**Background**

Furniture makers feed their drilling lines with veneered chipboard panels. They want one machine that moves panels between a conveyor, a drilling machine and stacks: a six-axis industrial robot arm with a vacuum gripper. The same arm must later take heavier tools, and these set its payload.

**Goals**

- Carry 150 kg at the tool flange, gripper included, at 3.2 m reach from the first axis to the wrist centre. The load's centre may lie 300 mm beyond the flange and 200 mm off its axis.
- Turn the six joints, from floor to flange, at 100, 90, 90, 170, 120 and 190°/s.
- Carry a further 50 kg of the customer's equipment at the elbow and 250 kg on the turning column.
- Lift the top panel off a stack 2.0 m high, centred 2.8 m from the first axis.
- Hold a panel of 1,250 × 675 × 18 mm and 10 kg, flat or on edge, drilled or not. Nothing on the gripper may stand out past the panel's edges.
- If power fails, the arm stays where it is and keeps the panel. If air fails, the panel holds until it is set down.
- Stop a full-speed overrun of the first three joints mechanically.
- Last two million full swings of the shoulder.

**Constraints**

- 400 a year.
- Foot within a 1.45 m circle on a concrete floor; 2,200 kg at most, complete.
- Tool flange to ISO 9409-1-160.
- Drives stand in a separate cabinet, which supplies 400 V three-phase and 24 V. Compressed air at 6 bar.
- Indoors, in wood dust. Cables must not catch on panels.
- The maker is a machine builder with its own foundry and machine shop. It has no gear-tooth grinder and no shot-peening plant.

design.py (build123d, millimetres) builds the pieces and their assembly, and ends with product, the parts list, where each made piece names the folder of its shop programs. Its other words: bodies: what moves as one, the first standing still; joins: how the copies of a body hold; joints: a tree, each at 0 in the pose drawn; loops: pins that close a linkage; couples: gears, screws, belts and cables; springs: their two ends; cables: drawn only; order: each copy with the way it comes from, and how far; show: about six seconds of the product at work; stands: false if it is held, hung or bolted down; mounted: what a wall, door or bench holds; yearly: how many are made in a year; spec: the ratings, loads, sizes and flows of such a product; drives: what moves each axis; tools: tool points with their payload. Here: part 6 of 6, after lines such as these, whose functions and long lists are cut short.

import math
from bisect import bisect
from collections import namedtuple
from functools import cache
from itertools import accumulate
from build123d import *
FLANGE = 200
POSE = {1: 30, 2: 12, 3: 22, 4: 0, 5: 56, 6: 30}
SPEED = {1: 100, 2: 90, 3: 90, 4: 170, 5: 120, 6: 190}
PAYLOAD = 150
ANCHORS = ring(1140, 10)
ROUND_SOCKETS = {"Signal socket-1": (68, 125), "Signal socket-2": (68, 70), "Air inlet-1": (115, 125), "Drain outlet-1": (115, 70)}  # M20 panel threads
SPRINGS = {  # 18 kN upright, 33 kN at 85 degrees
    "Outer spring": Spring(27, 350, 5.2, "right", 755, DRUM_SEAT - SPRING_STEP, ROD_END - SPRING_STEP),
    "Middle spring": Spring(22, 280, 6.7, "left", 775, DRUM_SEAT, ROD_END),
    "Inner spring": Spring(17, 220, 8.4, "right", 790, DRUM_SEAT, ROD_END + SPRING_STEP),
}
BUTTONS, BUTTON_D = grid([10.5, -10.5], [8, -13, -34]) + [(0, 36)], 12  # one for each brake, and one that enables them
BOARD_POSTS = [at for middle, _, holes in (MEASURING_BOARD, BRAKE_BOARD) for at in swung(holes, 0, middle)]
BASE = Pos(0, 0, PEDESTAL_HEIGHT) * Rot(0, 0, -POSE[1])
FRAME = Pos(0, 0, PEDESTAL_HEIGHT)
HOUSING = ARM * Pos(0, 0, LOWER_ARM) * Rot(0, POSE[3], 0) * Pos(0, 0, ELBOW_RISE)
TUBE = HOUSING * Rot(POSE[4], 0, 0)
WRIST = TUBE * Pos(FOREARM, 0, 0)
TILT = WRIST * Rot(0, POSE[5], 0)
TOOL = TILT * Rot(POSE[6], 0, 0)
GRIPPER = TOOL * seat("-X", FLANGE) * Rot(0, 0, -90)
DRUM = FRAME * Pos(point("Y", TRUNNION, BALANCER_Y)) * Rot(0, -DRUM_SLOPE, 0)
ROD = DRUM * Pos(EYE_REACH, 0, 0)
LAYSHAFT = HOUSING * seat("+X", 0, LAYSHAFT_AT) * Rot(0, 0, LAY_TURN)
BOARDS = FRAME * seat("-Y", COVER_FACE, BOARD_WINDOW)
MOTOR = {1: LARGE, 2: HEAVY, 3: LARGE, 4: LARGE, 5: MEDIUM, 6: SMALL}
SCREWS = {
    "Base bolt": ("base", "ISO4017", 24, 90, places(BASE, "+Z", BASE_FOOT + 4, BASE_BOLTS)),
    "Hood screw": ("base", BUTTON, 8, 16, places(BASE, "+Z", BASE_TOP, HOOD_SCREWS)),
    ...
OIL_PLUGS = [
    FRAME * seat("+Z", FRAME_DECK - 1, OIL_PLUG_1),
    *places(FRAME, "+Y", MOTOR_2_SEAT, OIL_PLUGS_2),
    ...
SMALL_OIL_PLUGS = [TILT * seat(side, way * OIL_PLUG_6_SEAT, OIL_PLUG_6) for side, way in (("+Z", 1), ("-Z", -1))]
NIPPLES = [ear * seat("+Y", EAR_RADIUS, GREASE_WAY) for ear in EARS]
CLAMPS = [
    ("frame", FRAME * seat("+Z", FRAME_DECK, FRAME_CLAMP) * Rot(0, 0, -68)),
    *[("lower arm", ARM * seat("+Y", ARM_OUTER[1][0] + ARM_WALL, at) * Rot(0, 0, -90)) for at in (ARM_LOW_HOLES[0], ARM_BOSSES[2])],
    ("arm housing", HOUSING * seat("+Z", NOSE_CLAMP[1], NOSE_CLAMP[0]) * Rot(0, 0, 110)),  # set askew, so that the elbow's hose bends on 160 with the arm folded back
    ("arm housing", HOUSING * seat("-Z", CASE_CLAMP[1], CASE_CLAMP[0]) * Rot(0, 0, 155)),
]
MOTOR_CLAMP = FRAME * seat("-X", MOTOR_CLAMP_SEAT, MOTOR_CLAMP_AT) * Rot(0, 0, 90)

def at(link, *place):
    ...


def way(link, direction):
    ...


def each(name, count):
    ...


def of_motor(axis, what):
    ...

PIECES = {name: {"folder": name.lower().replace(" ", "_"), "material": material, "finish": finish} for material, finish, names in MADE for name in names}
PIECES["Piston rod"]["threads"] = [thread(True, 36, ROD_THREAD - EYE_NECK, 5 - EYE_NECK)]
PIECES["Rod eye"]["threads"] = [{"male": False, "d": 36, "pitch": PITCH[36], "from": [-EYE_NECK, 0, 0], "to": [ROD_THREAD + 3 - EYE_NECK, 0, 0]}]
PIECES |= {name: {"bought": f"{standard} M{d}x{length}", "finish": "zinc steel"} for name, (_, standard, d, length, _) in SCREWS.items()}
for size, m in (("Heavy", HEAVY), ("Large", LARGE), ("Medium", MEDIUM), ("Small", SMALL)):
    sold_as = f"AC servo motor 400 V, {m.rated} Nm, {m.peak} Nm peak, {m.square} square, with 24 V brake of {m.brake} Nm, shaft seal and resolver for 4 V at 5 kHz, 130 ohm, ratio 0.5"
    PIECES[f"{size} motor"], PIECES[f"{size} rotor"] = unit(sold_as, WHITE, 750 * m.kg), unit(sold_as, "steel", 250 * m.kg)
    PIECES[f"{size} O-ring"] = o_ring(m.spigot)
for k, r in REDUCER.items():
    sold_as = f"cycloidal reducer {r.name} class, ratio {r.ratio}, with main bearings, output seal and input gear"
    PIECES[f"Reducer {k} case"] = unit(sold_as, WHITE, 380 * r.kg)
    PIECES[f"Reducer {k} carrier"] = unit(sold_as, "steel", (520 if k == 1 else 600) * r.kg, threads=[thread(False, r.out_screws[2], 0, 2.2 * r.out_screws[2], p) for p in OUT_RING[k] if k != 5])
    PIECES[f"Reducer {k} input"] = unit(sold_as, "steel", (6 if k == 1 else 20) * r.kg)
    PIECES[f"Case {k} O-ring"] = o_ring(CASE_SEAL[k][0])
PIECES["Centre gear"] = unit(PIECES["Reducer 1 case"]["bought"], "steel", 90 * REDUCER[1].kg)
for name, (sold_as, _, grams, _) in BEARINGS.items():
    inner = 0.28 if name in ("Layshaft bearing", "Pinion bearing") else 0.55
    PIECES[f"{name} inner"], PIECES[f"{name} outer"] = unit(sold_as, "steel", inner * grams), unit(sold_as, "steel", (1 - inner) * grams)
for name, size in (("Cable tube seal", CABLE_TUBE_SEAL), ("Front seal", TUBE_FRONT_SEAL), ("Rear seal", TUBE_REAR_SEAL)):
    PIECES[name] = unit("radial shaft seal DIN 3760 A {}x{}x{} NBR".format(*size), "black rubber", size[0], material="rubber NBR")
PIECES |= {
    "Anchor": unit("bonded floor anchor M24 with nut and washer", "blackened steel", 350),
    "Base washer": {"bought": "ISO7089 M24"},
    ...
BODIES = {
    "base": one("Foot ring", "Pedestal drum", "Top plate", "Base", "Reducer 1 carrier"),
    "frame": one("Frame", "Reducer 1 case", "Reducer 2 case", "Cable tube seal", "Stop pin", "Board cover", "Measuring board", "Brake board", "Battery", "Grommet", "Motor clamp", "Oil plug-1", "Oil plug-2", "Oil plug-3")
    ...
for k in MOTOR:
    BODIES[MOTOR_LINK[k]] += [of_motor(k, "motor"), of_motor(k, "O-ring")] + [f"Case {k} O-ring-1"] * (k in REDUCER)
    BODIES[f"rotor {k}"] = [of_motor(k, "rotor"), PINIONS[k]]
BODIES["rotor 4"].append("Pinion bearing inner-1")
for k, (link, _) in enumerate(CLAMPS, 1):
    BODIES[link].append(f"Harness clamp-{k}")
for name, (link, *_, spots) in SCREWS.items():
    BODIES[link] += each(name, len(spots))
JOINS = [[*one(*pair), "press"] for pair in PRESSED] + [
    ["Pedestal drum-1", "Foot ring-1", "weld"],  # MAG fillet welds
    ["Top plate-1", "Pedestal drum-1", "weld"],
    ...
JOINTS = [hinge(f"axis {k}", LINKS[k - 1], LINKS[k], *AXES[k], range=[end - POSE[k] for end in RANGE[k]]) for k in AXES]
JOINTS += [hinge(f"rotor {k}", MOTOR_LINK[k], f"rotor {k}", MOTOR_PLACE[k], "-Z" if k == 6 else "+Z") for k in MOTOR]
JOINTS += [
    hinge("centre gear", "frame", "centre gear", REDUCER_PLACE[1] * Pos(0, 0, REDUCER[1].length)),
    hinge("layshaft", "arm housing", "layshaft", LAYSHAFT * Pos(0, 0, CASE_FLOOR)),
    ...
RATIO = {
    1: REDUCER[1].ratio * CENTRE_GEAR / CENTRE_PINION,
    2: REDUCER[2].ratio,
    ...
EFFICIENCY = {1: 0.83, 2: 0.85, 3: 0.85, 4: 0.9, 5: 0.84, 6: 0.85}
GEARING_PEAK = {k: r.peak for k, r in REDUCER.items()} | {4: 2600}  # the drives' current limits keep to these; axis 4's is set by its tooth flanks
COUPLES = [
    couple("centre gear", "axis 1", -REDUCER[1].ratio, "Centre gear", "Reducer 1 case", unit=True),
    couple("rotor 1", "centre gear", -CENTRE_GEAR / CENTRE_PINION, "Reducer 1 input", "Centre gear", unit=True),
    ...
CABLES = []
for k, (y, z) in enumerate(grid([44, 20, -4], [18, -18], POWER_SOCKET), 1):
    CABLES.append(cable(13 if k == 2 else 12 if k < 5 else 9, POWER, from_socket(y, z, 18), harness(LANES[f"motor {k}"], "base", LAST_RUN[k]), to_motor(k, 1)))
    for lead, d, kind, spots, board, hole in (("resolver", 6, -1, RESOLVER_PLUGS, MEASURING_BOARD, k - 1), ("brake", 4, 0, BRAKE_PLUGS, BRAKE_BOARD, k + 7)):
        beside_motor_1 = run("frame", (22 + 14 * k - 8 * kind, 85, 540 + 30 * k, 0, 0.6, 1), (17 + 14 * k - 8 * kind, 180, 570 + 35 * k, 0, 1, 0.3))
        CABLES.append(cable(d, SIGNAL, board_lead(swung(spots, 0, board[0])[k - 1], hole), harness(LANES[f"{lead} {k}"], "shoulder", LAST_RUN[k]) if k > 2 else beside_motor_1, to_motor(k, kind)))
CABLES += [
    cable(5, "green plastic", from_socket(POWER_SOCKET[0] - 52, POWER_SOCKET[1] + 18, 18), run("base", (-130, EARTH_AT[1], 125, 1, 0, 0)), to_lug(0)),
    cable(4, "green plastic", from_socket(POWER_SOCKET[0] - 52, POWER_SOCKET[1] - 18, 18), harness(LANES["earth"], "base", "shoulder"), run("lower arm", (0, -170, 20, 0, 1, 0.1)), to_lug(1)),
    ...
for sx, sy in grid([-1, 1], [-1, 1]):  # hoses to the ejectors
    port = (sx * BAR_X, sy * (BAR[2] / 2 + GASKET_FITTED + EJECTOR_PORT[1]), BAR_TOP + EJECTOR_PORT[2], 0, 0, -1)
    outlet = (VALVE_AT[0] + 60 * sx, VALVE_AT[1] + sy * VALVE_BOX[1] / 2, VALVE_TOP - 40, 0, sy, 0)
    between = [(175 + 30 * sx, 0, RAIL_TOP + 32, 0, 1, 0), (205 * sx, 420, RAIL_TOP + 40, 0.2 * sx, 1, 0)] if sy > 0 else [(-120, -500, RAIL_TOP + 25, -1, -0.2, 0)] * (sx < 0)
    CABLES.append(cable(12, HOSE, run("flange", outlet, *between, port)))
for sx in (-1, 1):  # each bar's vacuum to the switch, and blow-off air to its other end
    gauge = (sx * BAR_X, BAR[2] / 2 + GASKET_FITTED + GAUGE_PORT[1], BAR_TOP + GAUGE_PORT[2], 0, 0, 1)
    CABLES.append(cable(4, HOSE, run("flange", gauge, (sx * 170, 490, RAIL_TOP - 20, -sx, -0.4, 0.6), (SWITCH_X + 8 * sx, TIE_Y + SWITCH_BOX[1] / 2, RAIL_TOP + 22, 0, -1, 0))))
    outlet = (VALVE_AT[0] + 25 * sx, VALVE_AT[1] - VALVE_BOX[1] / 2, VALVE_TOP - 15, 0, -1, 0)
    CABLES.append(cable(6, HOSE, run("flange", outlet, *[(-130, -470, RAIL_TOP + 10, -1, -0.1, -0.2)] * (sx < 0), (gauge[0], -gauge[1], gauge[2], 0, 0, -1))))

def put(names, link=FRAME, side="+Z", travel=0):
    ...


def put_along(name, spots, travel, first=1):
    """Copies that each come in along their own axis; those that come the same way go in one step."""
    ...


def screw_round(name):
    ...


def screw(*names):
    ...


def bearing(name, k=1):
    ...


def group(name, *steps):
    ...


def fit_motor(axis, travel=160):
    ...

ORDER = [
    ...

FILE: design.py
    group("balancer", put("Balancer drum"), put("@guide", DRUM, "+X", 210), *screw("Guide screw"), put(list(SPRINGS), DRUM, "-X", 510), put("@piston", DRUM, "-X", 600),
          put("Rod eye", DRUM, "+X", 45), put(bearing("Eye bearing"), DRUM, "-Y", 45), put("Eye circlip", DRUM, "-Y", 15),
          put("Rear plate", DRUM, "-X", 30), *screw("Rear plate screw"), put("Rear cap", DRUM, "-X", 30), *screw("Rear cap screw"),
          *[put(parts, DRUM, side, 30) for k, side in ((1, "-Y"), (2, "+Y")) for parts in (f"Thrust washer-{k}", bearing("Trunnion bearing", k))]),
    put(each("Ear dowel", 4)[:2], FRAME, "-Y", 30), put(each("Ear dowel", 4)[2:], FRAME, "+Y", 30),
    {"put": ["@balancer"], "path": [[round(v * 18, 3) for v in way(DRUM, "+Z")], [-260, 0, 420]], "aside": {"Pivot sleeve-1": [0, 12, 0]}},
    put("Balancer ear-1", FRAME, "-Y", 40), put("Balancer ear-2", FRAME, "+Y", 40), *screw("Ear screw"), put("Sealing cap-1", FRAME, "-Y", 15), put("Sealing cap-2", FRAME, "+Y", 15),
    put("Pivot shaft", FRAME, "-Y", 260), *screw("Pivot screw", "Sleeve screw"), *put_along("Grease nipple", NIPPLES, 10),
    group("layshaft", put("Layshaft"), put("Layshaft key", LAYSHAFT, "+X", 15), put("Lay wheel", HOUSING, "-X", 50),
          put("Layshaft bearing inner-1", HOUSING, "+X", 20), put("Layshaft bearing inner-2", HOUSING, "-X", 20)),
    group("gear cover", put("Gear cover"), put(["Rear seal", "Layshaft bearing outer-2", "Pinion bearing outer"], HOUSING, "+X", 80), put("Pinion circlip", HOUSING, "+X", 60)),
    group("upper arm", put("Arm housing"), put(bearing("Front bearing"), HOUSING, "+X", 70), put("Front seal", HOUSING, "+X", 30), put("Forearm tube", HOUSING, "+X", 540),
          put("Setting ring", HOUSING, "-X", 160), put(bearing("Rear bearing"), HOUSING, "-X", 160), put("Tube key", TUBE, "+Y", 20), put("Layshaft bearing outer-1", HOUSING, "-X", 70),
          put("Tube wheel", HOUSING, "-X", 130), put("Lock nut", HOUSING, "-X", 80), put("@layshaft", HOUSING, "-X", 90),
          *fit_motor(4), put(each("Cover dowel", 2), HOUSING, "-X", 20), put("@gear cover", HOUSING, "-X", 90), *screw("Gear cover screw"),
          put("@reducer 3", HOUSING, "-Y", 150), *screw("Case 3 screw"), *fit_motor(3)),
    put("@upper arm", HOUSING, "+Y", 60), *screw("Carrier 3 screw"),
    group("extender", put("Extender"), put("Tube dowel-2", TUBE, "+X", 15)),
    put("Tail guard", TUBE, "-X", 30), put("Tube dowel-1", TUBE, "+X", 15), put("@extender", TUBE, "+X", 30), *screw_round("Extender screw"),
    group("hand", put("Tilt body"), put(bearing("Tilt bearing"), TILT, "+Y", 30), put("@reducer 6", TILT, "+X", 50), *screw("Case 6 screw"), *fit_motor(6, 220),
          put("Tool disc", TILT, "+X", 20), *screw("Carrier 6 screw"), put("Tool dowel", TILT, "+X", 25)),
    group("cable guide", put("Cable guide"), put(each("Guide insert", 2), WRIST, "+Y", 30)),
    group("idler", put("Idler"), put(bearing("Idler bearing"), WRIST, "-Y", 30)),
    group("wrist", put("Wrist housing"), put("Idler axle", WRIST, "-Y", 50), put("@hand", WRIST, "+X", 320), put("@reducer 5", WRIST, "-Y", 100), *screw("Case 5 screw", "Carrier 5 screw"),
          put("Tilt journal", WRIST, "+Y", 80), *screw("Journal screw"), put("@cable guide", WRIST, "+Y", 90), *screw("Cable guide screw"),
          put("Input wheel", WRIST, "-Y", 30), put("Input circlip", WRIST, "-Y", 10), put("@idler", WRIST, "-Y", 35), put("Idler circlip", WRIST, "-Y", 10)),
    put("@wrist", TUBE, "+X", 30), *screw_round("Wrist screw"),
    # The harness is drawn in here; the wrist clamp is closed on it through the open window, before motor 5 goes in
    *put_along("Harness clamp", [CLAMPS[0][1]], 15), put("Motor clamp", MOTOR_CLAMP, "+Z", 15), *put_along("Harness clamp", [place for _, place in CLAMPS[3:]], 15, 4), put("Wrist clamp", WRIST, "+Y", 190),
    *fit_motor(5, 330), put("Wrist gear lid", WRIST, "-Y", 40), *screw("Gear lid screw"), put(each("Saddle", 2), WRIST, "+Y", 30), *screw("Saddle screw", "Guide saddle screw"),
    group("sockets", put("Socket plate"), put(each("Socket nut", 4), BASE, "+X", 10), put(["Power socket", *ROUND_SOCKETS], BASE, "-X", 30), *screw("Power socket screw"),
          put(each("Panel nut", len(ROUND_SOCKETS)), BASE, "+X", 15)),
    put("Socket gasket", BASE, "-X", 20), put("@sockets", BASE, "-X", 40), *screw("Socket plate screw"), put("Connector hood", travel=200), *screw("Hood screw"),
    group("boards", put("Board cover"), put(each("Standoff", len(BOARD_POSTS)) + each("Push button", len(BUTTONS)), BOARDS, "-Z", 30), put(each("Button nut", len(BUTTONS)) + ["Battery", "Cover gasket"], BOARDS, "+Z", 30),
          put(["Measuring board", "Brake board"], BOARDS, "+Z", 20), *screw("Board screw")),
    put("@boards", FRAME, "+Y", 50), *screw("Board cover screw"),
    put("Wrist cable lid", WRIST, "+Y", 30), *screw("Cable lid screw"),
    put("Tube hatch-1", TUBE, "-Y", 25), put("Tube hatch-2", TUBE, "+Y", 25), *screw("Hatch screw"), *put_along("Oil plug", OIL_PLUGS, 20), *put_along("Small oil plug", SMALL_OIL_PLUGS, 15),
    put("Gripper spacer", GRIPPER, "-Z", 25), *screw("Tool screw"), put("Adapter dowel", GRIPPER, "-Z", 15),
    *[group(f"bar {k}", put(f"Suction bar-{k}"), put(f"Foam pad-{k}", GRIPPER, "-Z", 20), *[put(f"{name}-{j}", GRIPPER, side, 20) for name in ("Ejector gasket", "Ejector") for j, side in ((k, "-Y"), (k + 2, "+Y"))],
            *[step for j in (k, k + 2) for step in put_along("Ejector screw", SCREWS["Ejector screw"][4][2 * j - 2:2 * j], 105, 2 * j - 1)]) for k in (1, 2)],
    group("gripper", put("Adapter plate"), put(["Swivel rotor", "Swivel stator"], travel=20), *screw("Swivel screw"),
          put("Junction box", travel=20), *screw("Junction screw"), put(each("Rail", 2), GRIPPER, "-Z", 20), *screw("Adapter screw"),
          put(["Rail cap-1", "Rail cap-2"], GRIPPER, "-Y", 20), put(["Rail cap-3", "Rail cap-4"], GRIPPER, "+Y", 20), put(each("Tie plate", 2), travel=20), *screw("Tie screw"),
          put(["Valve block", "Vacuum switch"], travel=20), *screw("Valve screw"), put(each("Cross beam", 2), GRIPPER, "-Z", 20), *screw("Beam screw"),
          put(each("Hanger", 4), GRIPPER, "-Z", 20), *screw("Hanger screw"), put(each("Post", 8), GRIPPER, "-Z", 20), put("@bar 1", GRIPPER, "-Z", 20), put("@bar 2", GRIPPER, "-Z", 20), *screw("Post screw")),
    put("@gripper", GRIPPER, "-Z", 80), *screw("Spacer screw"), put("Stay", TILT, "+Z", 20), *screw("Stay screw"), put("Panel", GRIPPER, "-Z", 20),
]


def move(seconds, *angles):
    """To these angles of axes 1 to 6."""
    return {"move": {f"axis {k}": angle - POSE[k] for k, angle in enumerate(angles, 1)}, "seconds": seconds}


product = {
    "name": "Six-axis robot, 150 kg at 3.2 m, with pedestal and panel gripper",
    "yearly": 400,
    "pieces": PIECES,
    "bodies": BODIES,
    # Flange sealant closes the gear covers and the reducers' output faces, and locking fluid holds screws, studs, the lock nut and the rod eye; neither is listed
    "joins": JOINS,
    # The ranges are the bare robot's; with this gripper on, the controller keeps axis 5 within 95 degrees
    "joints": JOINTS,
    "loops": [{"between": ["rod", "lower arm"], "at": at(ROD, 0, 0, 0), "axis": way(ROD, "+Y")}],
    "couples": COUPLES,
    "springs": [{"copy": f"{name}-1", "from": ["drum", at(DRUM, spring.on_drum, 0, 0)], "to": ["rod", at(ROD, spring.on_piston, 0, 0)]} for name, spring in SPRINGS.items()],
    # rated is what the motor holds without a pause, and peak what the drive's current limit lets through to the gearing.
    # The balancer takes up to 7000 Nm off axis 2, which leaves its reducer under the rated 7000 Nm with 150 kg, gripper included.
    "drives": [{"joint": f"axis {k}", "by": [of_motor(k, "motor"), of_motor(k, "rotor")], "rated": int(m.rated * RATIO[k] * EFFICIENCY[k]),
                "peak": min(int(m.peak * RATIO[k] * EFFICIENCY[k]), GEARING_PEAK[k]), "speed": SPEED[k], "brake": True} for k, m in MOTOR.items()],
    "tools": [{"on": "Tool disc-1", "at": at(TOOL, FLANGE, 0, 0), "payload_kg": PAYLOAD}],
    "cables": CABLES,
    # The harness is drawn in before the socket plate, boards, lid and hatches go on; a press holds the springs while the eye is screwed on and hung
    "order": ORDER,
    "show": [
        move(1.0, 30, 28, 29, 0, 33, 30),
        move(0.8, *POSE.values()),
        move(1.4, -70, 0, 22, 0, 68, -70),
        move(1.0, -70, 14, 46, 0, 30, -70),
        move(1.6, -145, -10, 10, 90, 45, 90),
        move(2.0, *POSE.values()),
    ],
    "stands": False,
    "mounted": ["Foot ring-1", *each("Anchor", len(ANCHORS))],
    "spec": {"grams": 1000 * (1280 + 490 + 45), "loads": [{"on": "Tool disc-1", "newtons": round(9.81 * PAYLOAD)}, {"on": "Arm housing-1", "newtons": 490}, {"on": "Frame-1", "newtons": 2450}]},
}
